People who entertain at home want their bottles and glasses kept together, shut away when not in use and well shown when guests come. We need a freestanding bar cabinet on an open stand, to stand against a living-room wall. Users serve from it standing up. The closed front is what visitors see: it should carry one bold pattern across its whole width and feel warm to the hand. The contents should be lit as soon as the cabinet is opened. Spilt spirits must not mark the surfaces that bottles and glasses stand on.

This is a premium product: looks and finish come before cost, within reason. We expect to sell 150 a year. The maker is a furniture firm with joinery, machining, metalwork, upholstery and finishing shops. Its suppliers cover castings, turned and moulded parts, glass, stone, hardware, textiles and electrics.

| Need | Target or limit |
|---|---|
| Width, closed | 900 mm at most |
| Depth, wall to front of handles | 620 mm at most |
| Height | 1,750 mm at most |
| Bottle floor above room floor | 650 to 850 mm |
| Floor space needed ahead of the closed front to open it | 450 mm at most |
| Door opening, if hinged | 95° or more |
| Depth for bottles | 400 mm or more |
| Height for bottles | adjustable, up to 400 mm |
| Height for glasses above them | always 250 mm or more |
| Load | 20 kg of bottles; 12 kg of glasses with under 2 mm sag |
| Empty mass | 60 kg at most |
| Empty, open, not fixed to the wall | stays upright under a 50 N pull at the handle |
| Fixed to the wall | holds a 200 N forward pull at the top |
| Sideways push of 100 N at the top, not fixed | sways under 5 mm |
| Site | skirting to 15 mm thick; floor up to 8 mm out of level |
| Power | 230 V European socket; 24 V or less inside |
| Safety | EN 14749 |

The designer's answer:

**What the loads amount to**

Full, the cabinet weighs up to 60 + 20 + 12 = 92 kg, which is easy for four legs: even two glides would carry it, at 46 kg each against a rating of 80 kg. The hard cases are horizontal. A 50 N pull at the top of a handle about 1.3 m up is a 65 Nm tipping moment, with the doors' mass already hanging forward. A 100 N sideways push bends an open stand that has nowhere to hide a brace.

**Two doors, hung in front of the case**

One door across 800 mm would swing nearly 800 mm into the room, and a drop flap as tall as the case would reach just as far. The limit is 450 mm. Sliding doors need no room but uncover only half the contents. Two hinged doors, each 399 mm wide, reach about 382 mm ahead of the closed front.

Inset doors would put a frame of board edges round the pattern. Full-overlay doors cover the case front, with 2 mm between them and 3 mm above the stand. The case is 800 mm wide; at 900 mm its mass would come close to the 60 kg limit.

**A pattern made of leather rays**

Veneer marquetry would give the pattern but not the soft touch. One hide per door has the touch but no joints to draw with. I use eight leather wedges per door, 1 mm thick, glued flat and butted. Their points meet at mid-height beside the centre gap, so the two doors make one starburst. Each wedge is under 570 mm long and can be cut clear of flaws in the hide.

The core is 18 mm MDF, flat and without grain to show through. Beech strips 19 mm wide and 1 mm thick close the edges of core and leather together. The left door is the right one turned half round, so one core and one set of wedges serve both.

**Hinges and pulls**

Two bought 35 mm cup hinges per door open to 110° and close by their own springs. The cup bore is 12.5 mm deep and leaves 5.5 mm of core. Polyurethane buffers 3 mm high stop the door on the case.

Each pull is an 18 mm square beech baton, tenoned into two nickel-plated brass clasps. M4 screws come from inside the door, so no fixing shows on the front. The baton stands 16 mm off the leather.

**An open stand that does not rack**

Diagonals would spoil the open look, so the corners must resist bending. The frame is twelve lengths of 18 x 18 x 1.5 mm stainless tube, welded all round. A 100 N side push gives each leg 25 N. With 723 mm between rail centres, the end moment is 25 x 723 / 2 = 9.0 Nm, or 18 MPa on a section modulus of about 500 mm³. The stand sways about 2 mm. Tube of 12 mm with the same wall has about a quarter of the stiffness and would sway about 7 mm.

Stainless 304 can be ground flush and brushed bare, with no paint to chip. Legs and long rails are mitred, so no tube end is open; the short rails are butted between the two frames.

The doors hang over the front rail, so the case begins 4 mm behind it. A 20 x 3 mm sill welded behind that rail carries the bottom's front edge. Four corner tabs take the M6 case bolts.

**The case**

Sides, top and bottom are 18 mm veneered plywood, stained and lacquered. The thickness comes from the fittings: dowel holes 12 mm deep in the sides leave 6 mm, and hinge-screw pilots 14.5 mm deep leave 3.5 mm. A 15 mm board would leave half a millimetre behind those pilots. Each corner has five 8 x 30 mm dowels.

The 9 mm plywood back is screwed into a rebate and squares the case. It sits 15 mm in from the rear edge, which hides the 14 mm thick lighting driver behind it. The bottle floor is still 445 mm deep.

**Glass where drinks stand**

Lacquer suffers under spilt spirits, so bottles stand on 5 mm toughened glass on six pads. It lies loose and draws out for cleaning. A mirror on the back doubles the display and throws light forward.

The glass shelf is 753 x 350 x 8 mm. With 12 kg spread over a 738 mm span, it sags 0.6 mm, plus 0.25 mm from its own weight. A 5 mm pane would sag about 3 mm and fail.

Plain pegs would let the shelf tip. It weighs 52 N and overhangs the front supports by 47 mm, so about 140 N on its front edge would lift the rear. Bought clamps with an upper jaw prevent that. They plug into five levels of holes, 32 mm apart.

**Light without mains inside**

Mains stops at a double-insulated driver on the outside of the back. Only 12 V passes through to a 4.8 W light bar let into the top. A plunger switch stands behind each door, 63 mm from the hinge axis. It closes after 3 mm of travel, so either door lights the cabinet at about 3°. Two screwed covers hide the wires and hold the bar's ends; nothing electric is glued in.

**Standing on a real floor, against a real wall**

Four M6 glides turn out by 10 mm. Two bought steel angles tie the top to the wall and hold the cabinet 25 mm off it. The mains lead takes up about 8 mm behind the floor rail, which leaves about 17 mm for skirting.

The 200 N pull puts 100 N on each angle. With the wall screw at the low end of its slot, the lever is 24 mm: 100 x 24 / 13 mm³ at the slot = about 185 MPa, below the usual 235 MPa yield of mild steel.

**Making 150 a year**

This volume pays for jigs and router programs, not for moulds or press tools.

- Panels and door cores are routed; holes in panel edges are drilled in a jig.
- Tubes are sawn and TIG welded in a jig. Each closed hollow needs a vent.
- Tabs are laser cut, then drilled after welding, so that weld distortion does not move the bolt holes.
- Leather is knife cut. Clasps are milled from brass bar, tumbled and plated.
- Glass, hinges, shelf clamps, lighting, glides, wall angles and fasteners are bought.

**Order of assembly**

1. Weld the front frame, short rails and rear frame, then tabs and sill. Brush the stand and fit rivet nuts and glides.
2. Lip the panels. Fit driver, terminals and mirror to the back on the bench.
3. Glue and dowel the case, and screw in the back. Fit switches, light bar and covers.
4. Bolt the case to the stand from below.
5. Lay in the glass floor, fit the hinge plates, plug in the shelf clamps and slide in the shelf.
6. Hang the finished doors and adjust the gaps.
7. On site, level the cabinet and screw it to the wall angles.

**Check against the brief**

| Target | Verdict |
|---|---|
| Width, up to 900 mm | Met: 800 mm |
| Depth from wall, up to 620 mm | Met: 559 mm with pulls and wall gap |
| Height, up to 1,750 mm | Met: 1,552 mm over the angles, 1,562 mm with glides out |
| Bottle floor, 650 to 850 mm | Met: 770 to 781 mm |
| Space to open, up to 450 mm | Met: 382 mm |
| Door opening, from 95° | Met: 110° |
| Bottle depth, from 400 mm | Met: 445 mm |
| Bottle height, up to 400 mm | Met: up to 451 mm, measured under the clamps |
| Glass height, from 250 mm | Met: 280 mm or more, measured over the clamps |
| Loads, sag under 2 mm | Sag met by calculation at about 0.85 mm; full loads to be tested |
| Mass, up to 60 kg | Met: 54 kg |
| Tipping, not fixed | Met by estimate: 530 N acting about 0.21 m behind the front glides gives 110 Nm against 65; to be tested |
| 200 N at the top | Angles hold by calculation; wall fixings to be chosen and tested on site |
| Sideways sway, under 5 mm | To be tested; estimated under 3 mm |
| Skirting to 15 mm, floor to 8 mm | Met: about 17 mm and 10 mm |
| Power, 24 V or less inside | Met: 230 V in, 12 V inside |
| Spirits | Met on the glass; a spill over its edge reaches the lacquered bottom, which still needs a finish that resists spirits |
| EN 14749 | To be tested |
| Cost | Not costed; parts and shop hours to be priced before release |

**What I accept, and what stays open**

The 16 mm behind the pulls is tight for thick fingers. That stays open: the clasps need longer posts, for which the depth limit leaves 61 mm. The glides show as a 4 mm gap under the frame. The wall angles lie on the top, where most adults can see them.

design.py (build123d, millimetres) builds the pieces and their assembly, and ends with product, the parts list, where each made piece names the folder of its shop programs. Part 1 of 2:

FILE: design.py
"""Two-door bar cabinet: a veneered case with leather starburst doors on a welded tube stand."""
import math

from build123d import *

WIDTH, DEPTH, HEIGHT = 800, 500, 1550
FRONT, REAR = -DEPTH / 2, DEPTH / 2

# Stand: bare stainless tube, TIG welded all round, ground flush and brushed
STAND_H, TUBE, TUBE_R = 745, 18, 1
TUBE_WALL, VENT_D = 1.5, 3
GLIDE_H, GLIDE_AF, GLIDE_M, GLIDE_STUD = 4, 14, 6, 25  # levelling glides, screwed right in; they come out 10
NUT_HOLE, NUT_HEAD, NUT_L, NUT_THREAD = 9, 0.6, 14.5, 6.5  # a standard M6 rivet nut under each leg
TAB, TAB_T, TAB_CLIP, TAB_END = 100, 3, 6, 12  # corner tabs for the case, welded from below
TAB_HOLE, BOLT_IN = 7.5, 45  # for M6, jig-drilled after welding; from the rails' inner faces
TAB_OUTLINE = [(TAB_CLIP, 0), (TAB, 0), (TAB, TAB_END), (TAB_END, TAB), (0, TAB), (0, TAB_CLIP)]
SILL_W = 20  # a flat bar behind the front rail, between the tabs, carries the bottom's front edge
LEG_L, SIDE_RAIL_L, SILL_L = STAND_H - GLIDE_H, DEPTH - 2 * TUBE, WIDTH - 2 * (TUBE + TAB)
TUBE_X, TUBE_Y = (WIDTH - TUBE) / 2, (DEPTH - TUBE) / 2
BOLT_X, BOLT_Y = WIDTH / 2 - TUBE - BOLT_IN, REAR - TUBE - BOLT_IN

# Doors: MDF veneered inside, faced with butted wedges of embossed leather; lippings close the edges of core and leather
DOOR_T, DOOR_GAP, CENTRE_GAP = 18, 3, 2  # veneer and core are drawn as one board
LEATHER = 1  # the hide's grain is left smooth
LIPPING = 1
BUFFER_D, BUFFER_H, BUFFER_X, BUFFER_Y = 10, 3, 25, 393
DOOR_H, DOOR_EDGE = HEIGHT - STAND_H - DOOR_GAP, DOOR_T + LEATHER
DOOR_Z, DOOR_BACK = HEIGHT - DOOR_H / 2, FRONT + DOOR_EDGE
CORE_X0, CORE_X1, CORE_H = CENTRE_GAP / 2 + LIPPING, WIDTH / 2 - LIPPING, DOOR_H - 2 * LIPPING
CORE_W, CORE_X = CORE_X1 - CORE_X0, (CORE_X0 + CORE_X1) / 2

# Pulls: a square baton between two plated clasps on short posts
PULL_L, PULL, PULL_X, PULL_R = 300, 18, 27, 0.5
POST, POST_H = 14, 16
SOCKET_D, SOCKET_DEPTH, TENON_D, TENON_L, LEAD_IN = 10, 12, 9.9, 11, 0.5
PULL_M, PULL_THREAD, PULL_DRILL, PULL_DRILL_DEPTH, PULL_HOLE = 4, 12, 3.3, 15, 4.5  # M4
BATON_L = PULL_L - 2 * PULL
PULL_HOLES = [(PULL_X, s * (PULL_L - PULL) / 2) for s in (1, -1)]

# Case: veneered plywood; the back is screwed in, and set in so that the driver lies within the case
BOARD = 18  # the board with its veneers
BACK_T, REBATE, REBATE_W, BACK_PLAY = 9, 12, 24, 1
REBATE_R, BACK_R = 6, 30  # the sides' rebates are stopped; the back's corners clear their round ends
DOWEL_D, DOWEL_L, DOWEL_PITCH, DOWELS = 8, 30, 96, 5
DOWEL_IN_SIDE, DOWEL_IN_END = 12, 20  # hole depths
INSERT_D, INSERT_L, INSERT_PILOT, INSERT_DEPTH = 12, 12, 9, 14  # for M6 inserts
PILOT_D, PILOT_DEPTH, CLEARANCE_D = 2.5, 14.5, 3.8  # for 3.5 mm screws
BACK_PILOT, BACK_PILOT_DEPTH, BACK_HOLE, BACK_SINK = 2.1, 17, 3.2, 6  # for 3 mm screws
BACK_ROW = [-280, 0, 280]  # the screws along each edge of the back
CASE_H, INNER_W, CASE_FRONT = HEIGHT - STAND_H, WIDTH - 2 * BOARD, DOOR_BACK + BUFFER_H
INNER_H, CASE_Z, SIDE_H, CEILING = CASE_H - 2 * BOARD, STAND_H + CASE_H / 2, CASE_H - LIPPING, HEIGHT - BOARD
BOARD_D, SHOULDER = REAR - CASE_FRONT - LIPPING, REAR - REBATE_W
REBATE_L = INNER_H + 2 * REBATE
BACK_W, BACK_H, BACK_FACE = INNER_W + 2 * REBATE - BACK_PLAY, REBATE_L - BACK_PLAY, SHOULDER + BACK_T
DOWEL_Y = [(i - (DOWELS - 1) / 2) * DOWEL_PITCH for i in range(DOWELS)]
BACK_SCREWS = [p for s in (1, -1) for u in BACK_ROW
               for p in ((u, s * (INNER_H + REBATE) / 2), (s * (INNER_W + REBATE) / 2, u))]

# Standard 35 mm cup hinge, full overlay, slid onto a cross plate in the 37 mm row
CUP_D, CUP_DEPTH, CUP_BORE, CUP_MID = 35, 12, 12.5, 3.5
CUP_PITCH, CUP_SET, FLANGE_T, HINGE_HOLE = 48, 6, 1.2, 4.2
PLATE_ROW, PLATE_PITCH, PLATE_T = 37, 32, 2
RIDGE_L, RIDGE_W, RIDGE_H, ARM_SCREW_X, ARM_SEAT = 38, 9, 6, 52, 7.5
PIVOT_IN, PIVOT_OUT, HINGE_Y, OPEN = 8.6, 11.2, 300, 110
CUP_X, PLATE_X = INNER_W / 2 - CUP_MID, PLATE_ROW + BUFFER_H
CUPS = [(CUP_X, s * HINGE_Y) for s in (1, -1)]
CUP_SCREWS = [(x - CUP_SET, y + s * CUP_PITCH / 2) for x, y in CUPS for s in (1, -1)]

# Glass; the shelf is held in four clamps that plug into standard 5 mm holes at 32 mm pitch
GLASS_ROOM, MIRROR_T = 2, 4
TAPE_W, TAPE_L, TAPE_T, TAPE_X = 25, 720, 1.5, (-340, -115, 115, 340)
EDGE_PAD_L, EDGE_PAD_W = 30, 4
SHELF_D, SHELF_T, SHELF_ROOM = 350, 8, 1.5
FLOOR_D, FLOOR_T, PAD_X, PAD_Y = 445, 5, 300, 170
FLOOR_PAD_D, SHELF_PAD_D, PAD_H = 20, 10, 2.5
PIN_D, PIN_DEPTH, PIN_PITCH, PIN_LEVELS = 5, 10, 32, 5
PIN_SPAN, PIN_Z = 256, 1170
CLAMP_W, CLAMP_OUT, CLAMP_BACK, JAW, CLAMP_AT, GRUB_M, GRUB_L = 18, 19, 4, 6, 13, 5, 8
MOUTH = SHELF_T + 2 * PAD_H  # a nylon screw in the upper jaw presses the glass on the lower jaw's pad
MIRROR_BACK = SHOULDER - TAPE_T
GLASS_W, MIRROR_H, GLASS_REAR = INNER_W - 2 * GLASS_ROOM, INNER_H - 2 * GLASS_ROOM, MIRROR_BACK - MIRROR_T - GLASS_ROOM
SHELF_W, SHELF_Y = INNER_W - 2 * (CLAMP_BACK + SHELF_ROOM), GLASS_REAR - SHELF_D / 2
PIN_ROWS = [SHELF_Y + s * PIN_SPAN / 2 for s in (1, -1)]

# Lighting: plug, 12 V driver, a switch at each door and a light bar, which two screwed covers keep in its slot
LIGHT_L, LIGHT_W, LIGHT_T, LIGHT_Y, LIGHT_PLAY, LIGHT_PLUG_L = 600, 17, 8, -130, 0.5, 16
SLOT_L, SLOT_W = LIGHT_L + LIGHT_PLAY, LIGHT_W + LIGHT_PLAY
WIRE_X, GROOVE_W, GROMMET_D = 330, 8, 8
COVER_W, COVER_T, COVER_LAP, COVER_ROW, COVER_PILOT_DEPTH = 48, 4, 8, (-165, 0, 165), 14
SWITCH_L, SWITCH_W, SWITCH_H, SWITCH_PITCH, SWITCH_TAGS = 36, 16, 12, 26, 6
PLUNGER_D, PLUNGER_L, PLUNGER_TRAVEL, PLUNGER_SPARE, LUG_T = 6, 18, 5, 2, 2
DRIVER_L, DRIVER_W, DRIVER_T, DRIVER_PITCH, DRIVER_Y = 100, 40, 14, 112, 210
POLE_PITCH, TERMINAL_W, TERMINAL_T, TERMINAL_Y, TERMINAL_PILOT = 8, 16.5, 6.4, 320, 1.6
CORD_D, CLIP_D, CLIP_W, CLIP_T = 5.4, 5, 10, 1.2  # the clips squeeze the cord's sheath
CLIP_REACH, CLIP_END, CLIP_HOLE, CLIP_LEGS = 10.5, 15.5, 4.4, 2.6
CLIP_Y, LEG_CLIP_Z, BACK_CLIP_X, BACK_CLIP_Z = (100, -330), (660, 380, 100), (-260, 0, 260), 1510
PLUG_X, PLUG_W, PLUG_T, PLUG_L = -340, 35.3, 13.7, 52
SWITCH_Y, COVER_FRONT = CASE_FRONT + SWITCH_L / 2, CASE_FRONT + SWITCH_L
GROOVE_FRONT, COVER_L = COVER_FRONT - 2 * SWITCH_TAGS, GLASS_REAR - COVER_FRONT
COVER_X, COVER_Y = (LIGHT_L + COVER_W) / 2 - COVER_LAP, COVER_FRONT + COVER_L / 2
SWITCH_SCREWS = [(s * WIRE_X + u * SWITCH_PITCH / 2, -SWITCH_Y) for s in (1, -1) for u in (1, -1)]
COVER_SCREWS = [(s * COVER_X, u - COVER_Y) for s in (1, -1) for u in COVER_ROW]
GROMMETS = [(-s * WIRE_X, (INNER_H + LIGHT_T) / 2) for s in (1, -1)]
DRIVER_SCREWS = [(-WIRE_X, DRIVER_Y + s * DRIVER_PITCH / 2) for s in (1, -1)]
TERMINAL_SCREWS = [(s * POLE_PITCH / 2 - WIRE_X, TERMINAL_Y) for s in (1, -1)]
CLIP_SCREWS = [(CLIP_REACH - WIRE_X, y) for y in CLIP_Y]

# Two steel angles are screwed to the wall first, then down into the top; the gap clears skirting and lead
WALL_GAP, STRAP_X = 25, 220
STRAP_L, STRAP_DROP, STRAP_W, STRAP_T, STRAP_HOLES = 110, 35, 25, 2, (75, 100)
STRAP_SCREWS = [(s * STRAP_X, REAR + WALL_GAP - u) for s in (1, -1) for u in STRAP_HOLES]

ON = (Align.CENTER, Align.CENTER, Align.MIN)
UNDER = (Align.CENTER, Align.CENTER, Align.MAX)


# ---- Stand

def tube(length, mitred=False):
    """A tube along x; mitres leave its underside the long one."""
    with BuildPart() as part:
        with BuildSketch(Plane.YZ):
            RectangleRounded(TUBE, TUBE, TUBE_R)
            Rectangle(TUBE - 2 * TUBE_WALL, TUBE - 2 * TUBE_WALL, mode=Mode.SUBTRACT)
        extrude(amount=length / 2, both=True)
        if mitred:
            with BuildSketch(Plane.XZ):
                Trapezoid(length, TUBE, 45)
            extrude(amount=TUBE, both=True, mode=Mode.INTERSECT)
    return part.part


def make_leg():
    return tube(LEG_L, mitred=True)


def make_top_rail():
    return tube(WIDTH, mitred=True)


def make_floor_rail():
    with BuildPart() as rail:
        add(tube(WIDTH, mitred=True))
        with Locations((TUBE_X, 0, -TUBE / 2), (-TUBE_X, 0, -TUBE / 2)):  # weld vents, opened out for the rivet nuts
            Cylinder(NUT_HOLE / 2, TUBE_WALL, align=ON, mode=Mode.SUBTRACT)
    return rail.part


def make_side_rail():
    with BuildPart() as rail:
        add(tube(SIDE_RAIL_L))
        with Locations((0, 0, -TUBE / 2)):  # weld vent
            Cylinder(VENT_D / 2, TUBE_WALL, align=ON, mode=Mode.SUBTRACT)
    return rail.part


def make_tab():
    with BuildPart() as tab:
        with BuildSketch():
            Polygon(*TAB_OUTLINE, align=None)
            with Locations((BOLT_IN, BOLT_IN)):
                Circle(TAB_HOLE / 2, mode=Mode.SUBTRACT)
        extrude(amount=TAB_T)
    return tab.part


def make_sill():
    with BuildPart() as sill:
        Box(SILL_L, SILL_W, TAB_T)
    return sill.part


# ---- Case: each panel lies flat, with its routed face on z = 0

def side_holes(hand):
    """Diameter, depth and places of the dowel, shelf and hinge plate holes; hand is 1 on the left."""
    dowels = [(hand * y, z) for z in (BOARD / 2, CASE_H - BOARD / 2) for y in DOWEL_Y]
    pins = [(hand * y, PIN_Z - STAND_H + (i - PIN_LEVELS // 2) * PIN_PITCH) for y in PIN_ROWS for i in range(PIN_LEVELS)]
    plates = [(hand * (CASE_FRONT + PLATE_ROW), DOOR_Z - STAND_H + y + s * PLATE_PITCH / 2) for _, y in CUPS for s in (1, -1)]
    return [(DOWEL_D, DOWEL_IN_SIDE, dowels), (PIN_D, PIN_DEPTH, pins), (PILOT_D, PILOT_DEPTH, plates)]


def side_edge_holes(hand):
    """Place, direction, diameter and depth of the pilots in the rebate."""
    return [((hand * SHOULDER, CASE_H / 2 + u, -REBATE / 2), (-hand, 0, 0), BACK_PILOT, BACK_PILOT_DEPTH) for u in BACK_ROW]


def deck_edge_holes(hand):
    """The same for the dowel holes and rebate pilots of the bottom (hand 1) and the top (hand -1)."""
    dowels = [((s * INNER_W / 2, y, -BOARD / 2), (-s, 0, 0), DOWEL_D, DOWEL_IN_END) for s in (1, -1) for y in DOWEL_Y]
    return dowels + [((x, hand * SHOULDER, -REBATE / 2), (0, -hand, 0), BACK_PILOT, BACK_PILOT_DEPTH) for x in BACK_ROW]


def make_side(hand):
    with BuildPart() as side:
        with Locations((hand * (REAR - BOARD_D / 2), SIDE_H / 2)):
            Box(BOARD_D, SIDE_H, BOARD, align=UNDER)
        with BuildSketch(), Locations((hand * REAR, CASE_H / 2)):
            RectangleRounded(2 * REBATE_W, REBATE_L, REBATE_R)
        extrude(amount=-REBATE, mode=Mode.SUBTRACT)
        for d, depth, places in side_holes(hand):
            with Locations(*places):
                Hole(d / 2, depth)
        for at, along, d, depth in side_edge_holes(hand):
            with Locations(Plane(at, z_dir=along)):
                Cylinder(d / 2, depth, align=ON, mode=Mode.SUBTRACT)
    return side.part


def make_left_side():
    return make_side(1)


def make_right_side():
    return make_side(-1)


def deck(hand):
    """What top and bottom have in common."""
    with BuildPart() as panel:
        with Locations((0, hand * (REAR - BOARD_D / 2))):
            Box(INNER_W, BOARD_D, BOARD, align=UNDER)
        with Locations((0, hand * (REAR - REBATE_W / 2))):
            Box(INNER_W, REBATE_W, REBATE, align=UNDER, mode=Mode.SUBTRACT)
        for at, along, d, depth in deck_edge_holes(hand):
            with Locations(Plane(at, z_dir=along)):
                Cylinder(d / 2, depth, align=ON, mode=Mode.SUBTRACT)
    return panel.part


def make_top():
    with BuildPart() as top:
        add(deck(-1))
        with BuildSketch():  # light slot, the channel for its plug, and two wire grooves
            with Locations((0, -LIGHT_Y)):
                RectangleRounded(SLOT_L, SLOT_W, GROOVE_W / 2)
                Rectangle(WIRE_X, GROOVE_W, align=(Align.MIN, Align.CENTER))
            with Locations((0, -(GROOVE_FRONT + REAR) / 2)), GridLocations(2 * WIRE_X, 0, 2, 1):
                SlotOverall(REAR - GROOVE_FRONT, GROOVE_W, rotation=90)
        extrude(amount=-LIGHT_T, mode=Mode.SUBTRACT)
        with Locations(*SWITCH_SCREWS):
            Hole(PILOT_D / 2, PILOT_DEPTH)
        with Locations(*COVER_SCREWS):
            Hole(BACK_PILOT / 2, COVER_PILOT_DEPTH)
        with Locations(*[(x, -y, -BOARD) for x, y in STRAP_SCREWS]):
            Cylinder(PILOT_D / 2, PILOT_DEPTH, align=ON, mode=Mode.SUBTRACT)
    return top.part


def make_bottom():
    with BuildPart() as bottom:
        add(deck(1))
        with Locations((0, 0, -BOARD)), GridLocations(2 * BOLT_X, 2 * BOLT_Y, 2, 2):
            Cylinder(INSERT_PILOT / 2, INSERT_DEPTH, align=ON, mode=Mode.SUBTRACT)
    return bottom.part


def make_back():
    with BuildPart() as back:
        with BuildSketch():
            RectangleRounded(BACK_W, BACK_H, BACK_R)
        extrude(amount=-BACK_T)
        with Locations(*BACK_SCREWS):
            CounterSinkHole(BACK_HOLE / 2, BACK_SINK / 2, counter_sink_angle=90)
        with Locations(*GROMMETS):
            Hole(GROMMET_D / 2)
        with Locations(*DRIVER_SCREWS, *CLIP_SCREWS):
            Hole(PILOT_D / 2)
        with Locations(*TERMINAL_SCREWS):
            Hole(TERMINAL_PILOT / 2)
    return back.part


def make_lipping(length, width=BOARD):
    with BuildPart() as strip:
        Box(length, width, LIPPING, align=ON)
    return strip.part


def make_groove_cover():
    with BuildPart() as cover:
        Box(COVER_L, COVER_W, COVER_T, align=UNDER)
        with Locations(*[(u, 0) for u in COVER_ROW]):
            CounterSinkHole(BACK_HOLE / 2, BACK_SINK / 2, counter_sink_angle=90)
    return cover.part


# ---- Doors: the origin is the middle of the pair; the left door is the right one turned half round

def make_door():
    with BuildPart() as door:
        with Locations((CORE_X, 0)):
            Box(CORE_W, CORE_H, DOOR_T, align=UNDER)
        with Locations(*CUPS):
            Hole(CUP_D / 2, CUP_BORE)
        with Locations(*CUP_SCREWS):
            Hole(PILOT_D / 2, PILOT_DEPTH)
        with Locations(*PULL_HOLES):
            Hole(PULL_HOLE / 2)
    return door.part


def wedge_outline(n):
    """The corners of wedge 1 to 8, counted from the top of the right door."""
    y = CORE_H / 2
    rim = [(CORE_X0, -y), (CORE_X, -y), *[(CORE_X1, i * y / 2) for i in range(-2, 3)], (CORE_X, y), (CORE_X0, y)]
    return (CORE_X0, 0), rim[n - 1], rim[n]


def make_wedge(n):
    with BuildPart() as wedge:
        with BuildSketch():
            Polygon(*wedge_outline(n), align=None)
            with Locations(*PULL_HOLES):
                Circle(PULL_HOLE / 2, mode=Mode.SUBTRACT)
        extrude(amount=LEATHER)
    return wedge.part


def make_baton():
    with BuildPart() as baton:
        with BuildSketch():
            RectangleRounded(PULL, PULL, PULL_R)
        extrude(amount=BATON_L / 2, both=True)
        Cylinder(TENON_D / 2, BATON_L + 2 * TENON_L)
        chamfer(baton.edges().group_by(Axis.Z)[0] + baton.edges().group_by(Axis.Z)[-1], LEAD_IN)
    return baton.part


def make_clasp():
    """The post's foot lies on z = 0, and the socket opens toward +y."""
    with BuildPart() as clasp:
        with BuildSketch(Plane.XY.offset(-POST_H)):
            RectangleRounded(PULL, PULL, PULL_R)
        extrude(amount=-PULL)
        with BuildSketch():
            RectangleRounded(POST, POST, PULL_R)
        extrude(amount=-POST_H)
        CounterSinkHole(PULL_M / 2, PULL_M / 2 + LEAD_IN, PULL_THREAD, 90)
        Hole(PULL_DRILL / 2, PULL_DRILL_DEPTH)
        with Locations(Plane((0, PULL / 2, -POST_H - PULL / 2), z_dir=(0, 1, 0))):
            CounterSinkHole(SOCKET_D / 2, SOCKET_D / 2 + LEAD_IN, SOCKET_DEPTH, 90)
    return clasp.part


# ---- Bought parts

def turned(*profile):
    """A round part from its (radius, z) outline."""
    with BuildPart() as part:
        with BuildSketch(Plane.XZ):
            Polygon(*profile, align=None)
        revolve()
    return part.part


def make_wood_screw(d, length):
    return turned((0, 0), (d, 0), (d / 2, -d / 2), (d / 2, 1.2 * d - length), (0.1, -length), (0, -length))


def make_pan_screw(d, length, head, high, point=0.5):
    with BuildPart() as screw:
        Cylinder(head / 2, high, align=ON)
        fillet(screw.edges().group_by(Axis.Z)[-1], 0.7 * high)
        Cylinder(d / 2, length, align=UNDER)
        chamfer(screw.edges().group_by(Axis.Z)[0], point)
    return screw.part


def make_washer(bore, d, thick):
    return turned((bore / 2, 0), (d / 2, 0), (d / 2, thick), (bore / 2, thick))


def make_dowel():
    """Fluted, drawn plain"""
    r = DOWEL_D / 2
    return turned((0, 0), (r - 1, 0), (r, 1), (r, DOWEL_L - 1), (r - 1, DOWEL_L), (0, DOWEL_L))


def make_insert():
    """Drawn plain, at the outside diameter of its wood thread"""
    with BuildPart() as insert:
        Cylinder(INSERT_D / 2, INSERT_L, align=UNDER)
        Hole(3)
        with BuildSketch():  # for the key that drives it
            RegularPolygon(3.1, 6, major_radius=False)
        extrude(amount=-4, mode=Mode.SUBTRACT)
    return insert.part


def make_rivet_nut():
    """Drawn before its neck is folded, without the knurl"""
    r, end = NUT_HOLE / 2 - 0.05, NUT_HEAD - NUT_L
    return turned((3.6, NUT_HEAD), (r + 0.5, NUT_HEAD), (r + 0.5, 0), (r, 0), (r, end), (GLIDE_M / 2, end),
                  (GLIDE_M / 2, end + NUT_THREAD), (3.6, end + NUT_THREAD))


def make_glide():
    """A stud on a low nylon base, which a spanner turns from the side."""
    with BuildPart() as glide:
        with BuildSketch():
            RegularPolygon(GLIDE_AF / 2, 6, major_radius=False)
        extrude(amount=NUT_HEAD - GLIDE_H)
        Cylinder(GLIDE_M / 2, GLIDE_STUD, align=ON)
        chamfer(glide.edges().group_by(Axis.Z)[0] + glide.edges().group_by(Axis.Z)[-1], 0.5)
    return glide.part


def make_buffer():
    return turned((0, 0), (BUFFER_D / 2, 0), (0.42 * BUFFER_D, -BUFFER_H), (0, -BUFFER_H))


def make_pad(d):
    with BuildPart() as pad:
        Cylinder(d / 2, PAD_H, align=ON)
    return pad.part


def make_strip(length, width, thick):
    with BuildPart() as strip:
        Box(length, width, thick, align=ON)
    return strip.part


def make_grommet():
    tight = GROMMET_D / 2 + 0.2
    return turned((2.8, 1.5), (5.5, 1.5), (5.5, 0), (tight, 0), (tight, 1 - BACK_T), (2.8, 1 - BACK_T))


def make_pane(width, depth, thick):
    with BuildPart() as pane:
        Box(width, depth, thick, align=ON)
        chamfer(pane.edges(), 0.5)
    return pane.part

def make_hinge_plate():
    """In all hinge parts the door's back lies on x = 0, and the side's inner face on z = 0."""
    with BuildPart() as plate:
        with BuildSketch(), Locations((PLATE_X, 0)):
            SlotOverall(PLATE_PITCH + 14, 14, rotation=90)
        extrude(amount=PLATE_T)
        with Locations((PLATE_X, 0)):
            Box(RIDGE_L, RIDGE_W, RIDGE_H, align=ON)
        with Locations((PLATE_X, 0, PLATE_T)), GridLocations(0, PLATE_PITCH, 1, 2):
            CounterSinkHole(HINGE_HOLE / 2, 3.5, counter_sink_angle=90)
        with Locations((ARM_SCREW_X, 0)):
            Hole(2)
    return plate.part


def make_hinge_arm():
    nose, tail, neck = PLATE_X - 26, PLATE_X + RIDGE_L / 2, 11 - PIVOT_OUT
    with BuildPart() as arm:
        with BuildSketch(Plane.XZ):
            Polygon((nose, PLATE_T), (tail, PLATE_T), (tail, ARM_SEAT), (ARM_SCREW_X - 6, ARM_SEAT), (PLATE_X, 12), (nose, 12), align=None)
        extrude(amount=6.5, both=True)
        with Locations((PLATE_X, 0)):
            Box(RIDGE_L + 2, RIDGE_W + 0.1, RIDGE_H, align=ON, mode=Mode.SUBTRACT)
        with BuildSketch(), Locations((tail, 0)):  # the fork slides under the plate's screw
            SlotCenterToCenter(2 * (tail - ARM_SCREW_X + 2), HINGE_HOLE)
        extrude(amount=ARM_SEAT, mode=Mode.SUBTRACT)
        with Locations((PLATE_X - 17, 0, 12)):  # side adjusting screw
            Cylinder(3.2, 1.6)
            Box(5, 1, 1.6, mode=Mode.SUBTRACT)
        with BuildSketch(Plane.XZ):  # links and spring are drawn as one neck on one pin, which stops the cup's rim
            Polygon((-PIVOT_IN, -PIVOT_OUT), (-PIVOT_IN - 2, neck), (0, neck), (nose + 1, 5), (nose + 1, 12), (5, neck + 5),
                    (-PIVOT_IN - 2.8, neck + 5), (-PIVOT_IN - 2.8, -PIVOT_OUT), align=None)
            with Locations((-PIVOT_IN, -PIVOT_OUT)):
                Circle(1.5)
                Circle(1.03, mode=Mode.SUBTRACT)
        extrude(amount=3.8, both=True)
    return arm.part


def make_hinge_cup():
    with BuildPart() as cup:
        with BuildSketch(Plane.YZ):  # flange
            with Locations((0, CUP_MID)):
                Circle(CUP_D / 2 + FLANGE_T)
            with Locations((0, CUP_MID + CUP_SET)):
                SlotOverall(CUP_PITCH + 14, 13)
                with GridLocations(CUP_PITCH, 0, 2, 1):
                    Circle(HINGE_HOLE / 2, mode=Mode.SUBTRACT)
        extrude(amount=FLANGE_T)
        with Locations(Plane((FLANGE_T, 0, CUP_MID), z_dir=(1, 0, 0))):
            Cylinder(CUP_D / 2 - 0.2, CUP_DEPTH + FLANGE_T, align=UNDER)
            Cylinder(CUP_D / 2 - 0.6, CUP_DEPTH + 0.7, align=UNDER, mode=Mode.SUBTRACT)
        with Locations((-PIVOT_IN, 0, -PIVOT_OUT)):
            Cylinder(1, 14.4, rotation=(90, 0, 0))
    return cup.part


def make_shelf_support():
    """A clamp on a plain pin, which the clamped glass keeps in its hole; the mouth's floor is ramped to lead the glass in."""
    with BuildPart() as support:
        with BuildSketch():
            RectangleRounded(CLAMP_W, MOUTH + 2 * JAW, 2)
        extrude(amount=CLAMP_OUT)
        with BuildSketch(Plane.XZ):
            Rectangle(CLAMP_W, CLAMP_OUT, align=(Align.CENTER, Align.MIN))
            Trapezoid(CLAMP_W, CLAMP_BACK, 45, align=(Align.CENTER, Align.MIN), mode=Mode.SUBTRACT)
        extrude(amount=MOUTH / 2, both=True, mode=Mode.SUBTRACT)
        with Locations(Plane((0, MOUTH / 2 + JAW, CLAMP_AT), z_dir=(0, 1, 0))):
            Hole(GRUB_M / 2, JAW)
        Cylinder(PIN_D / 2, 8, align=UNDER)
    return support.part


def make_grub_screw():
    with BuildPart() as grub:
        Cylinder(GRUB_M / 2, GRUB_L, align=ON)
        chamfer(grub.edges().filter_by(GeomType.CIRCLE), 0.5)
        with BuildSketch(Plane.XY.offset(GRUB_L)):
            RegularPolygon(GRUB_M / 4, 6, major_radius=False)
        extrude(amount=-3, mode=Mode.SUBTRACT)
    return grub.part


def make_light_bar():
    with BuildPart() as bar:
        with BuildSketch():  # the end caps are rounded for a routed slot
            RectangleRounded(LIGHT_L, LIGHT_W, GROOVE_W / 2)
        extrude(amount=-LIGHT_T)
        with BuildSketch(Plane((LIGHT_L / 2, 0, -LIGHT_T / 2), z_dir=(1, 0, 0))):  # its lead's plug, in the end socket
            Circle(3.5)
        extrude(amount=LIGHT_PLUG_L)
    return bar.part


def make_switch():
    with BuildPart() as body:
        with BuildSketch():
            SlotCenterToCenter(SWITCH_PITCH, 10)
            with GridLocations(SWITCH_PITCH, 0, 2, 1):
                Circle(CLEARANCE_D / 2, mode=Mode.SUBTRACT)
        extrude(amount=LUG_T)
        Box(SWITCH_W, SWITCH_L, SWITCH_H, align=ON)
        with Locations(Plane((0, SWITCH_L / 2, SWITCH_H / 2), z_dir=(0, 1, 0))):
            Hole(PLUNGER_D / 2 + 0.1, PLUNGER_L - BUFFER_H + PLUNGER_SPARE)
    return body.part


def make_plunger():
    with BuildPart() as plunger:
        Cylinder(PLUNGER_D / 2, PLUNGER_L, align=ON)
        fillet(plunger.edges().group_by(Axis.Z)[0], 2)
    return plunger.part


def make_driver():
    with BuildPart() as driver:
        Box(DRIVER_W, DRIVER_L, DRIVER_T, align=ON)
        fillet(driver.edges().filter_by(Axis.Z), 3)
        with BuildSketch():
            SlotCenterToCenter(DRIVER_PITCH, 12, rotation=90)
            with GridLocations(0, DRIVER_PITCH, 1, 2):
                Circle(CLEARANCE_D / 2, mode=Mode.SUBTRACT)
        extrude(amount=LUG_T)
    return driver.part


def make_terminal_strip():
    """Housing, brass tubes and screws are drawn as one"""
    with BuildPart() as strip:
        Box(3 * POLE_PITCH - 1, TERMINAL_W, TERMINAL_T, align=ON)
        with GridLocations(POLE_PITCH, 8.4, 3, 2):
            Cylinder(3, 13, align=ON)
        with GridLocations(POLE_PITCH, 0, 2, 1):
            Hole(1.35)
        with Locations((0, 0, TERMINAL_T / 2)), GridLocations(POLE_PITCH, 0, 3, 1):
            Cylinder(1.4, TERMINAL_W, rotation=(90, 0, 0), mode=Mode.SUBTRACT)
    return strip.part


def make_cord_clamp():
    r, bend = (CLIP_D + CLIP_T) / 2, 1 + CLIP_T / 2
    centre, upper = r + CLIP_T / 2, CLIP_LEGS - CLIP_T / 2
    fall = math.degrees(math.asin((centre - upper - bend) / (r + bend)))
    knee = (r + bend) * math.cos(math.radians(fall))
    with BuildPart() as band:
        with BuildLine(Plane.XZ) as path:
            Line((CLIP_END, CLIP_T / 2), (0, CLIP_T / 2))
            CenterArc((0, centre), r, -90, -270 - fall)
            CenterArc((knee, upper + bend), bend, 180 - fall, 90 + fall)
            Line((knee, upper), (CLIP_END, upper))
        with BuildSketch(Plane((CLIP_END, 0, CLIP_T / 2), x_dir=(0, 1, 0), z_dir=(-1, 0, 0))):
            Rectangle(CLIP_W, CLIP_T)
        sweep(path=path.line)
        with Locations((CLIP_REACH, 0)):
            Hole(CLIP_HOLE / 2)
        fillet(band.edges().filter_by(Axis.Z).group_by(Axis.X)[-1], 0.4 * CLIP_W)
    return band.part


def make_cord_clip():
    """A hook on a sticky base, drawn closed"""
    with BuildPart() as clip:
        Box(CLIP_W, 16, CLIP_T, align=ON)
        with BuildSketch(Plane.XZ), Locations((0, CLIP_T + CLIP_D / 2)):
            Circle(CLIP_D / 2 + CLIP_T)
            Circle(CLIP_D / 2, mode=Mode.SUBTRACT)
        extrude(amount=CLIP_W / 2, both=True)
    return clip.part


def make_plug():
    """CEE 7/16 plug; its face lies on x = 0."""
    with BuildPart() as plug:
        with BuildSketch(Plane.YZ):
            Rectangle(PLUG_W, PLUG_T)
            chamfer(vertices(), 5)
        extrude(amount=34)
        with BuildSketch(Plane.YZ), GridLocations(18.6, 0, 2, 1):
            Circle(2)
        extrude(amount=-19)
        with BuildSketch(Plane.YZ):
            Circle(4)
        extrude(amount=PLUG_L)
    return plug.part


def make_strap():
    """The wall lies on y = 0 and the cabinet's top on z = 0; the slot takes the wall screw."""
    with BuildPart() as strap:
        with BuildSketch(Plane.YZ) as side:
            Polygon((-STRAP_L, 0), (-STRAP_T, 0), (-STRAP_T, -STRAP_DROP), (0, -STRAP_DROP), (0, STRAP_T), (-STRAP_L, STRAP_T), align=None)
            fillet(side.vertices().sort_by_distance((0, STRAP_T))[0], 2 * STRAP_T)
            fillet(side.vertices().sort_by_distance((-STRAP_T, 0))[0], STRAP_T)
        extrude(amount=STRAP_W / 2, both=True)
        with Locations(*[(0, -u, STRAP_T) for u in STRAP_HOLES]):
            CounterSinkHole(CLEARANCE_D / 2, 3.5, counter_sink_angle=90)
        with BuildSketch(Plane.XZ), Locations((0, -STRAP_DROP / 2)):
            SlotOverall(16, 5.5, rotation=90)
        extrude(amount=STRAP_T, mode=Mode.SUBTRACT)
    return strap.part


if __name__ == "__main__":
    SIDES = (1, -1)  # right, then left
    CORNERS = [(1, 1), (-1, 1), (-1, -1), (1, -1)]
    RAIL_LOW, RAIL_HIGH, FLOOR_Z = GLIDE_H + TUBE / 2, STAND_H - TUBE / 2, STAND_H + BOARD
    FLIP = Rot(180, 0, 0)

    def facing(at, normal, x_dir=None):
        return Location(Plane(at, x_dir=x_dir, z_dir=normal))

    # Places: each routed face, the leather faces, and the fittings
    on_top = Pos(0, 0, CEILING) * FLIP
    on_back = facing((0, BACK_FACE, CASE_Z), (0, 1, 0), (-1, 0, 0))
    on_doors = [facing((0, DOOR_BACK, DOOR_Z), (0, 1, 0), (s, 0, 0)) for s in SIDES]
    on_faces = [door * Pos(0, 0, -DOOR_EDGE) for door in on_doors]
    on_edges = [door * Pos(CORE_X, 0, -DOOR_EDGE / 2) for door in on_doors]
    feet = [Pos(x * TUBE_X, y * TUBE_Y, GLIDE_H) for x, y in CORNERS]
    hinges = [facing((s * INNER_W / 2, DOOR_BACK, DOOR_Z + y), (-s, 0, 0), (0, 1, 0)) for s in SIDES for _, y in CUPS]
    bolts = [Pos(x * BOLT_X, y * BOLT_Y, STAND_H) * FLIP for x, y in CORNERS]
    supports = [facing((s * INNER_W / 2, y, PIN_Z), (-s, 0, 0), (0, -s, 0)) for s in SIDES for y in PIN_ROWS]
    PLUG_Y, CORD_UP, LEG_CLIP_Y = REAR + PLUG_W / 2 + 0.5, CLIP_T + CLIP_D / 2, REAR - CLIP_W / 2 - TUBE_R

    leg, top_rail, floor_rail, side_rail, tab = make_leg(), make_top_rail(), make_floor_rail(), make_side_rail(), make_tab()
    door, baton, clasp, wedges = make_door(), make_baton(), make_clasp(), [make_wedge(n) for n in range(1, 9)]
    upright_lipping, cross_lipping, top_lipping = make_lipping(CASE_H), make_lipping(INNER_W), make_lipping(BOARD_D)
    door_stile, door_rail, cover = make_lipping(DOOR_H, DOOR_EDGE), make_lipping(CORE_W, DOOR_EDGE), make_groove_cover()
    rivet_nut, glide, dowel, insert, buffer = make_rivet_nut(), make_glide(), make_dowel(), make_insert(), make_buffer()
    support, grub, strap = make_shelf_support(), make_grub_screw(), make_strap()
    tape, edge_pad = make_strip(TAPE_W, TAPE_L, TAPE_T), make_strip(EDGE_PAD_L, EDGE_PAD_W, GLASS_ROOM)
    plate, arm, cup, arm_screw = make_hinge_plate(), make_hinge_arm(), make_hinge_cup(), make_pan_screw(4, 6, 8, 3.1)
    switch, plunger, grommet, cord_clamp, clip = make_switch(), make_plunger(), make_grommet(), make_cord_clamp(), make_cord_clip()
    bolt, bolt_washer = make_pan_screw(6, 16, 10.5, 3.3), make_washer(6.4, 12, 1.6)
    pull_screw, pull_washer, lock_washer = make_pan_screw(4, 30, 7.6, 2.2), make_washer(4.3, 12, 1), make_washer(4.3, 9, 0.5)
    floor_pad, shelf_pad = make_pad(FLOOR_PAD_D), make_pad(SHELF_PAD_D)
    wood_screw, back_screw, cover_screw = make_wood_screw(3.5, 16), make_wood_screw(3, 25), make_wood_screw(3, 16)
    terminal_screw = make_pan_screw(2.2, 13, 4.2, 1.8, 0.9)
    switch_screw, short_screw = make_pan_screw(3.5, 16, 6.6, 2.9, 1.4), make_pan_screw(3.5, 9.5, 6.6, 2.9, 1.4)

    assembly = Compound(children=[
        *[Pos(0, y, RAIL_LOW) * floor_rail for y in (-TUBE_Y, TUBE_Y)],  # Floor rail
        *[Pos(0, y, RAIL_HIGH) * FLIP * top_rail for y in (-TUBE_Y, TUBE_Y)],  # Top rail
        *[Pos(s * TUBE_X, y, GLIDE_H + LEG_L / 2) * Rot(0, -90 * s, 0) * leg for y in (-TUBE_Y, TUBE_Y) for s in SIDES],  # Leg
        *[Pos(s * TUBE_X, 0, z) * Rot(0, 0, 90) * side_rail for z in (RAIL_LOW, RAIL_HIGH) for s in SIDES],  # Side rail
        *[Pos(x * (WIDTH / 2 - TUBE), y * (REAR - TUBE), STAND_H - TAB_T) * Rot(0, 0, 180 + 90 * i) * tab
          for i, (x, y) in enumerate(CORNERS)],  # Tab
        Pos(0, FRONT + TUBE + SILL_W / 2, STAND_H - TAB_T / 2) * make_sill(),  # Sill-1
        *[at * FLIP * rivet_nut for at in feet],  # Rivet nut
        *[at * Pos(0, 0, -NUT_HEAD) * glide for at in feet],  # Glide
        facing((-INNER_W / 2, 0, STAND_H), (1, 0, 0), (0, 1, 0)) * make_left_side(),  # Left side-1
        facing((INNER_W / 2, 0, STAND_H), (-1, 0, 0), (0, -1, 0)) * make_right_side(),  # Right side-1
        on_top * make_top(),  # Top-1
        Pos(0, 0, FLOOR_Z) * make_bottom(),  # Bottom-1
        on_back * make_back(),  # Back-1
        *[facing((s * (WIDTH - BOARD) / 2, CASE_FRONT, CASE_Z), (0, 1, 0), (0, 0, 1)) * upright_lipping for s in SIDES],  # Upright lipping
        *[facing((0, CASE_FRONT, CASE_Z + s * (CASE_H - BOARD) / 2), (0, 1, 0), (1, 0, 0)) * cross_lipping for s in SIDES],  # Cross lipping
        *[Pos(s * (WIDTH - BOARD) / 2, REAR - BOARD_D / 2, HEIGHT - LIPPING) * Rot(0, 0, 90) * top_lipping for s in SIDES],  # Top lipping
        *[facing((s * (INNER_W / 2 + DOWEL_IN_SIDE - 1), y, CASE_Z + u * (CASE_H - BOARD) / 2), (-s, 0, 0)) * dowel
          for s in SIDES for u in SIDES for y in DOWEL_Y],  # Dowel
        *[on_back * Pos(p) * back_screw for p in BACK_SCREWS],  # Back screw
        *[at * insert for at in bolts],  # Insert
        *[at * Pos(0, 0, TAB_T) * bolt_washer for at in bolts],  # Case washer
        *[at * Pos(0, 0, TAB_T + 1.6) * bolt for at in bolts],  # Case bolt
        *[at * door for at in on_doors],  # Door
        *[at * wedges[0] for at in on_faces],  # Leather wedge A
        *[at * wedges[1] for at in on_faces],  # Leather wedge B
        *[at * wedges[2] for at in on_faces],  # Leather wedge C
        *[at * wedges[3] for at in on_faces],  # Leather wedge D
        *[at * wedges[4] for at in on_faces],  # Leather wedge E
        *[at * wedges[5] for at in on_faces],  # Leather wedge F
        *[at * wedges[6] for at in on_faces],  # Leather wedge G
        *[at * wedges[7] for at in on_faces],  # Leather wedge H
        *[at * facing((s * CORE_W / 2, 0, 0), (s, 0, 0), (0, 1, 0)) * door_stile for at in on_edges for s in SIDES],  # Door upright lipping
        *[at * facing((0, s * CORE_H / 2, 0), (0, s, 0), (1, 0, 0)) * door_rail for at in on_edges for s in SIDES],  # Door cross lipping
        *[Pos(s * PULL_X, FRONT - POST_H - PULL / 2, DOOR_Z) * baton for s in SIDES],  # Baton
        *[at * Pos(x, y) * Rot(0, 0, 180 * (y > 0)) * clasp for at in on_faces for x, y in PULL_HOLES],  # Clasp
        *[at * Pos(p) * pull_washer for at in on_doors for p in PULL_HOLES],  # Pull washer
        *[at * Pos(*p, 1) * lock_washer for at in on_doors for p in PULL_HOLES],  # Spring washer
        *[at * Pos(*p, 1.5) * pull_screw for at in on_doors for p in PULL_HOLES],  # Pull screw
        *[at * plate for at in hinges],  # Hinge plate
        *[at * Pos(ARM_SCREW_X, 0, ARM_SEAT) * arm_screw for at in hinges],  # Arm screw
        *[at * arm for at in hinges],  # Hinge arm
        *[at * cup for at in hinges],  # Hinge cup
        *[at * Pos(*p, FLANGE_T + (7 - HINGE_HOLE) / 2) * wood_screw for at in on_doors for p in CUP_SCREWS],  # Cup screw
        *[at * Pos(PLATE_X, s * PLATE_PITCH / 2, PLATE_T) * wood_screw for at in hinges for s in SIDES],  # Plate screw
        *[at * Pos(BUFFER_X, s * BUFFER_Y) * FLIP * buffer for at in on_doors for s in SIDES],  # Buffer
        *[facing((x, SHOULDER, CASE_Z), (0, -1, 0), (1, 0, 0)) * tape for x in TAPE_X],  # Mirror tape
        facing((0, MIRROR_BACK, CASE_Z), (0, -1, 0), (1, 0, 0)) * make_pane(GLASS_W, MIRROR_H, MIRROR_T),  # Mirror-1
        *[Pos(s * PAD_X, MIRROR_BACK - MIRROR_T / 2, FLOOR_Z) * edge_pad for s in SIDES],  # Edge pad
        *[facing((s * PAD_X, GLASS_REAR, z), (0, 1, 0), (1, 0, 0)) * edge_pad
          for z in (FLOOR_Z + PAD_H + FLOOR_T / 2, PIN_Z) for s in SIDES],  # Edge pad
        *[Pos(x, s * PAD_Y, FLOOR_Z) * floor_pad for x in (-PAD_X, 0, PAD_X) for s in SIDES],  # Floor pad
        Pos(0, GLASS_REAR - FLOOR_D / 2, FLOOR_Z + PAD_H) * make_pane(GLASS_W, FLOOR_D, FLOOR_T),  # Glass floor-1
        *[at * support for at in supports],  # Shelf support
        *[at * Pos(0, -MOUTH / 2, CLAMP_AT) * Rot(-90, 0, 0) * shelf_pad for at in supports],  # Shelf pad
        *[at * Pos(0, SHELF_T / 2, CLAMP_AT) * Rot(-90, 0, 0) * grub for at in supports],  # Shelf screw
        Pos(0, SHELF_Y, PIN_Z - SHELF_T / 2) * make_pane(SHELF_W, SHELF_D, SHELF_T),  # Glass shelf-1
        on_top * Pos(0, -LIGHT_Y) * make_light_bar(),  # LED light bar-1
        *[on_top * Pos(s * COVER_X, -COVER_Y, COVER_T) * Rot(0, 0, 90) * cover for s in SIDES],  # Groove cover
        *[on_top * Pos(*p, COVER_T) * cover_screw for p in COVER_SCREWS],  # Cover screw
        *[on_top * Pos(s * WIRE_X, -SWITCH_Y) * switch for s in SIDES],  # Door switch
        *[facing((s * WIRE_X, DOOR_BACK, CEILING - SWITCH_H / 2), (0, 1, 0)) * plunger for s in SIDES],  # Switch plunger
        *[on_top * Pos(*p, LUG_T) * switch_screw for p in SWITCH_SCREWS],  # Switch screw
        *[on_back * Pos(p) * grommet for p in GROMMETS],  # Grommet
        on_back * Pos(-WIRE_X, TERMINAL_Y) * make_terminal_strip(),  # Terminal strip-1
        *[on_back * Pos(*p, TERMINAL_T) * terminal_screw for p in TERMINAL_SCREWS],  # Terminal screw
        on_back * Pos(-WIRE_X, DRIVER_Y) * make_driver(),  # Driver-1

        *[on_back * Pos(-WIRE_X, y) * cord_clamp for y in CLIP_Y],  # Cord clamp
        *[on_back * Pos(*p, LUG_T) * short_screw for p in DRIVER_SCREWS],  # Lug screw
        *[on_back * Pos(*p, CLIP_LEGS) * short_screw for p in CLIP_SCREWS],  # Lug screw
        *[facing((WIDTH / 2 - TUBE, LEG_CLIP_Y, z), (-1, 0, 0), (0, 1, 0)) * clip for z in LEG_CLIP_Z],  # Cord clip
        *[facing((x, BACK_FACE, BACK_CLIP_Z), (0, 1, 0), (0, 0, 1)) * clip for x in BACK_CLIP_X],  # Cord clip
        Pos(PLUG_X, PLUG_Y, PLUG_T / 2) * make_plug(),  # Mains plug-1
        *[Pos(s * STRAP_X, REAR + WALL_GAP, HEIGHT) * strap for s in SIDES],  # Wall strap
        *[Pos(*p, HEIGHT + STRAP_T) * wood_screw for p in STRAP_SCREWS],  # Strap screw
    ])

    def copies(name, first, last):
        return [f"{name}-{i}" for i in range(first, last + 1)]

    def put(names, way, travel):
        return {"put": [names] if isinstance(names, str) else names, "from": way, "travel": travel}

    def made(names, material, finish):
        return {n: {"folder": n.lower().replace(" ", "_"), "material": material, "finish": finish} for n in names}

    def bought(name, material, finish, grams):
        return {"bought": name, "material": material, "finish": finish, "grams": grams}

    UP, DOWN, LEFT, RIGHT, AHEAD, BEHIND = [0, 0, 1], [0, 0, -1], [-1, 0, 0], [1, 0, 0], [0, -1, 0], [0, 1, 0]
    WEDGES = [f"Leather wedge {c}" for c in "ABCDEFGH"]
    DOOR_LIPPINGS = ["Door upright lipping", "Door cross lipping"]
    STEEL, HIDE = "brushed stainless steel", "#cdc1ae leather"
    WOOD = "walnut"
    HINGE = "slide-on concealed cup hinge 35 mm, full overlay, self-closing, 110 deg"
    SWITCH = "door switch with sprung plunger and push-on tags, 7 mm stroke, opens at 2 mm, 12 V 2 A"

    def door_copies(n):
        return [f"{name}-{n}" for name in ("Door", "Baton", *WEDGES)] + copies("Cup screw", 4 * n - 3, 4 * n) + [
            c for name in ("Clasp", "Pull washer", "Spring washer", "Pull screw", "Hinge cup", "Buffer", *DOOR_LIPPINGS)
            for c in copies(name, 2 * n - 1, 2 * n)]

    def door_steps(n):
        a, b = 2 * n - 1, 2 * n
        first, second, outer, inner = (DOWN, UP, RIGHT, LEFT) if n == 1 else (UP, DOWN, LEFT, RIGHT)
        return [
            {"group": f"pull {n}", "steps": [{"put": [f"Baton-{n}"]}, put(f"Clasp-{a}", first, 30), put(f"Clasp-{b}", second, 30)]},
            {"group": f"door {n}", "steps": [
                {"put": [f"Door-{n}"]}, *[put(f"{w}-{n}", AHEAD, 40) for w in WEDGES],
                put(f"Door cross lipping-{a}", first, 20), put(f"Door cross lipping-{b}", second, 20),
                put(f"Door upright lipping-{a}", outer, 20), put(f"Door upright lipping-{b}", inner, 20), put(f"@pull {n}", AHEAD, 40),
                *[put(copies(name, a, b), BEHIND, 50) for name in ("Pull washer", "Spring washer", "Pull screw")],
                *[put([f"Hinge cup-{i}", f"Hinge arm-{i}"], BEHIND, 40) for i in (a, b)],
                put(copies("Cup screw", 4 * n - 3, 4 * n), BEHIND, 90), put(copies("Buffer", a, b), BEHIND, 20)]},
            put(f"@door {n}", AHEAD, 120)]

    def side_steps(n):
        """What is fitted to the right (1) or left (2) side from inside the case."""
        way = [[-40 if n == 1 else 40, 0, 0], [0, -DEPTH, 0]]
        return [{"put": copies(name, count * (n - 1) + 1, count * n), "path": way}
                for name, count in (("Hinge plate", 2), ("Plate screw", 4), ("Arm screw", 2), ("Shelf support", 2))]

    def lipped(panel, *fittings):
        return {"group": f"lipped {panel}", "steps": [{"put": [panel]}, *[put(names, way, 20) for names, way in fittings]]}

    def frame_steps(n):
        return [{"put": [f"Floor rail-{n}"]}, put(copies("Leg", 2 * n - 1, 2 * n), UP, 40), put(f"Top rail-{n}", UP, 40)]

    def padded(pane, first, way):
        return {"group": f"padded {pane}", "steps": [{"put": [pane]}, put(copies("Edge pad", first, first + 1), way, 20)]}

    def wire(d, finish, *points):
        return {"d": d, "finish": finish, "through": [["case", list(at), way] for at, way in points]}

    WIRE_D, WIRE_Z, TAG_Y = 1.6, CEILING + LIGHT_T / 2, COVER_FRONT - SWITCH_TAGS
    CORD_X = WIDTH / 2 - TUBE - CORD_UP
    MINUS, PLUS, SWITCHED = 1, -1, 0  # the poles of the terminal strip

    def terminal(pole, end):
        return (WIRE_X + pole * POLE_PITCH, BACK_FACE + TERMINAL_T / 2, CASE_Z + TERMINAL_Y + end * TERMINAL_W / 2), UP

    def lead(pole, s, dx, dz):
        """From a pole, through the right (s = 1) or left grommet, and forward in the groove; dx, dz: its place in the bundle."""
        x, z = s * WIRE_X + dx, WIRE_Z + dz
        across = [((u, BACK_FACE + CORD_UP, BACK_CLIP_Z + dx), LEFT) for u in BACK_CLIP_X[::-1]] * (s < 0)
        return [terminal(pole, 1), *across, ((x, BACK_FACE + 9, z - 10), UP), ((x, BACK_FACE + 1, z), AHEAD), ((x, SHOULDER, z), AHEAD),
                ((x, LIGHT_Y + GROOVE_W / 2, z), AHEAD)]

    product = {
        "name": "Two-door bar cabinet on a metal stand",
        "yearly": 150,
        "pieces": {
            **made(["Leg", "Top rail", "Floor rail", "Side rail", "Tab", "Sill"], "stainless steel 304", STEEL),
            **made(["Left side", "Right side", "Top", "Bottom", "Back"], "plywood", WOOD),
            **made(["Upright lipping", "Cross lipping", "Top lipping", *DOOR_LIPPINGS, "Groove cover", "Baton"], "beech", WOOD),
            **made(WEDGES, "leather", HIDE),
            **made(["Door"], "MDF", WOOD),
            **made(["Clasp"], "brass C360", "satin nickel"),
            "Rivet nut": {**bought("blind rivet nut M6, reduced head, sheet 0.5-3, steel", "zinc steel", "zinc steel", 3.4), "threads": [
                {"male": False, "d": GLIDE_M, "pitch": 1, "from": [0, 0, NUT_HEAD - NUT_L + NUT_THREAD], "to": [0, 0, NUT_HEAD - NUT_L]}]},
            "Glide": {**bought("levelling glide M6 x 25, low nylon base, hexagon 14, 80 kg", "zinc steel", "grey plastic", 6), "threads": [
                {"male": True, "d": GLIDE_M, "pitch": 1, "from": [0, 0, 0], "to": [0, 0, GLIDE_STUD]}]},
            "Dowel": bought("beech dowel pin 8 x 30", "beech", "beech", 1),
            "Insert": {**bought("threaded insert for wood M6 x 12, zinc alloy", "zinc alloy", "zinc", 4), "threads": [
                {"male": False, "d": 6, "pitch": 1, "from": [0, 0, -INSERT_L], "to": [0, 0, -4]},
                {"male": True, "d": INSERT_D, "pitch": -3.5, "from": [0, 0, 0], "to": [0, 0, -INSERT_L]}]},
            "Case bolt": {"bought": "ISO7380 M6x16", "finish": "stainless steel"}, "Case washer": {"bought": "ISO7089 M6"},
            "Pull screw": {"bought": "ISO7380 M4x30", "finish": "nickel"}, "Spring washer": {"bought": "DIN137 M4"},
            "Pull washer": bought("large washer ISO 7093 M4, 12 x 1", "mild steel", "zinc steel", 0.77),
            "Cup screw": {"bought": "WOOD 3.5x16"}, "Plate screw": {"bought": "WOOD 3.5x16"}, "Back screw": {"bought": "WOOD 3x25"},
            "Switch screw": {"bought": "TAPPING 3.5x16"}, "Lug screw": {"bought": "TAPPING 3.5x9.5"},
            "Strap screw": {"bought": "WOOD 3.5x16"}, "Cover screw": {"bought": "WOOD 3x16"}, "Terminal screw": {"bought": "TAPPING 2.2x13"},
            "Buffer": {"bought": "FOOT 10x3", "finish": "clear"},
            "Edge pad": bought("self-adhesive glazing block 30 x 4 x 2, 90 Shore A", "polyurethane", "clear", 0.3),
            "Mirror tape": bought("double-sided mirror tape 25 x 1.5, 720 long", "foam", "white foam", 3),
            "Floor pad": bought("self-adhesive glass pad 20 x 2.5, 90 Shore A", "polyurethane", "clear", 0.9),
            "Shelf pad": bought("self-adhesive glass pad 10 x 2.5, 90 Shore A", "polyurethane", "clear", 0.23),
            "Hinge plate": {**bought("cross mounting plate for a slide-on cup hinge", "mild steel", "nickel-plated steel", 18), "threads": [
                {"male": False, "d": 4, "pitch": 0.7, "from": [ARM_SCREW_X, 0, 0], "to": [ARM_SCREW_X, 0, RIDGE_H]}]},
            "Arm screw": {"bought": "ISO7045 M4x6"},
            "Hinge arm": bought(HINGE, "mild steel", "nickel-plated steel", 32),
            "Hinge cup": bought(HINGE, "mild steel", "nickel-plated steel", 14),
            "Shelf support": {**bought("plug-in shelf clamp for 8 mm glass, 5 mm pin, 15 kg", "zinc alloy", "nickel", 32), "threads": [
                {"male": False, "d": GRUB_M, "pitch": 0.8, "from": [0, MOUTH / 2 + JAW, CLAMP_AT], "to": [0, MOUTH / 2, CLAMP_AT]}]},
            "Shelf screw": {**bought("nylon set screw M5 x 8, flat point", "pa6", "white plastic", 0.15), "threads": [
                {"male": True, "d": GRUB_M, "pitch": 0.8, "from": [0, 0, 0], "to": [0, 0, GRUB_L]}]},
            "Mirror": bought("safety-backed mirror 760 x 765 x 4", "glass", "chrome", 5800),  # silvered behind
            "Glass floor": bought("toughened glass 760 x 445 x 5, polished edges", "glass", "clear", 4200),
            "Glass shelf": bought("toughened glass 753 x 350 x 8, polished edges", "glass", "clear", 5300),
            "LED light bar": bought("LED light bar 12 V 4.8 W 3000 K in an aluminium channel, 600 x 17 x 8, with a plug-in lead",
                                    "aluminium", "white plastic", 90),
            "Terminal strip": bought("screw terminal block, 3 ways at 8 mm pitch, 2.5 mm2", "pa6", "white plastic", 6.6),
            "Door switch": bought(SWITCH, "ABS", "black plastic", 9),
            "Switch plunger": bought(SWITCH, "acetal", "black plastic", 1),
            # double insulated, with a sheathed lead: the stand and the fittings need no earth
            "Driver": bought("LED driver 230 V to 12 V 6 W, class II, with fuse, short-circuit and thermal protection, potted leads",
                             "plastic, potted", "white plastic", 70),
            "Mains plug": bought("Europlug CEE 7/16, 2.5 A, moulded on a 3 m lead 2 x 0.75 mm2", "pvc", "white plastic", 30),
            "Grommet": bought("push-in cable grommet for an 8 mm hole", "rubber", "black rubber", 0.4),
            "Cord clamp": {**bought("nylon P-clip 5 mm, 10 wide, M4, black", "pa6", "black plastic", 0.6), "flexible": True},
            "Cord clip": bought("self-adhesive cable clip 5 mm", "pa6", "white plastic", 0.5),
            "Wall strap": bought("furniture anti-tip angle 110 x 37 x 25 x 2", "mild steel", "zinc steel", 54),
        },
        "bodies": {"case": [], "right door": door_copies(1), "left door": door_copies(2),
                   "right plunger": ["Switch plunger-1"], "left plunger": ["Switch plunger-2"]},
        "joins": [
            *[[f"Leg-{i}", f"{rail}-{(i + 1) // 2}", "weld"] for i in range(1, 5) for rail in ("Floor rail", "Top rail")],
            *[[f"Side rail-{i}", f"Leg-{(i - 1) % 2 + k}", "weld"] for i in range(1, 5) for k in (1, 3)],
            *[[f"Side rail-{i}", f"{'Floor' if i < 3 else 'Top'} rail-{k}", "weld"] for i in range(1, 5) for k in (1, 2)],
            *[[f"Tab-{i}", rail, "weld"] for i, (x, y) in enumerate(CORNERS, 1)
              for rail in (f"Top rail-{1 + (y > 0)}", f"Side rail-{3 + (x < 0)}")],
            *[["Sill-1", b, "weld"] for b in ("Top rail-1", "Tab-3", "Tab-4")],  # stitched from below
            *[[f"Rivet nut-{i}", f"Floor rail-{1 + (y > 0)}", "crimp"] for i, (_, y) in enumerate(CORNERS, 1)],
            *[[f"Dowel-{i + 1}", panel, "glue"] for i in range(4 * DOWELS)
              for panel in (("Right side-1", "Left side-1")[i // (2 * DOWELS)], ("Top-1", "Bottom-1")[i // DOWELS % 2])],
            *[[a, b, "glue"] for a in ("Left side-1", "Right side-1") for b in ("Top-1", "Bottom-1")],
            *[[strip, b, "glue"] for strip in copies("Mirror tape", 1, len(TAPE_X)) for b in ("Back-1", "Mirror-1")],
            *[[f"Edge pad-{i + 1}", ("Mirror-1", "Glass floor-1", "Glass shelf-1")[i // 2], "glue"] for i in range(6)],
            *[join for pad in copies("Floor pad", 1, 6) for join in ([pad, "Bottom-1", "glue"], ["Glass floor-1", pad, "rests"])],
            *[[f"{a} lipping-{i}", b, "glue"] for a in ("Upright", "Top") for i, b in ((1, "Right side-1"), (2, "Left side-1"))],
            ["Cross lipping-1", "Top-1", "glue"], ["Cross lipping-2", "Bottom-1", "glue"],
            *[[f"{w}-{n}", f"Door-{n}", "glue"] for w in WEDGES for n in (1, 2)],
            *[join for i in range(1, 5) for join in (
                [f"Clasp-{i}", f"Baton-{(i + 1) // 2}", "glue"], [f"Buffer-{i}", f"Door-{(i + 1) // 2}", "glue"],
                *[[f"{strip}-{i}", f"Door-{(i + 1) // 2}", "glue"] for strip in DOOR_LIPPINGS],
                [f"Shelf pad-{i}", f"Shelf support-{i}", "glue"])],
            *[[c, "Back-1", "press"] for c in copies("Grommet", 1, 2)],
            *[[f"Cord clip-{i}", "Leg-3" if i < 4 else "Back-1", "glue"] for i in range(1, 7)],
        ],
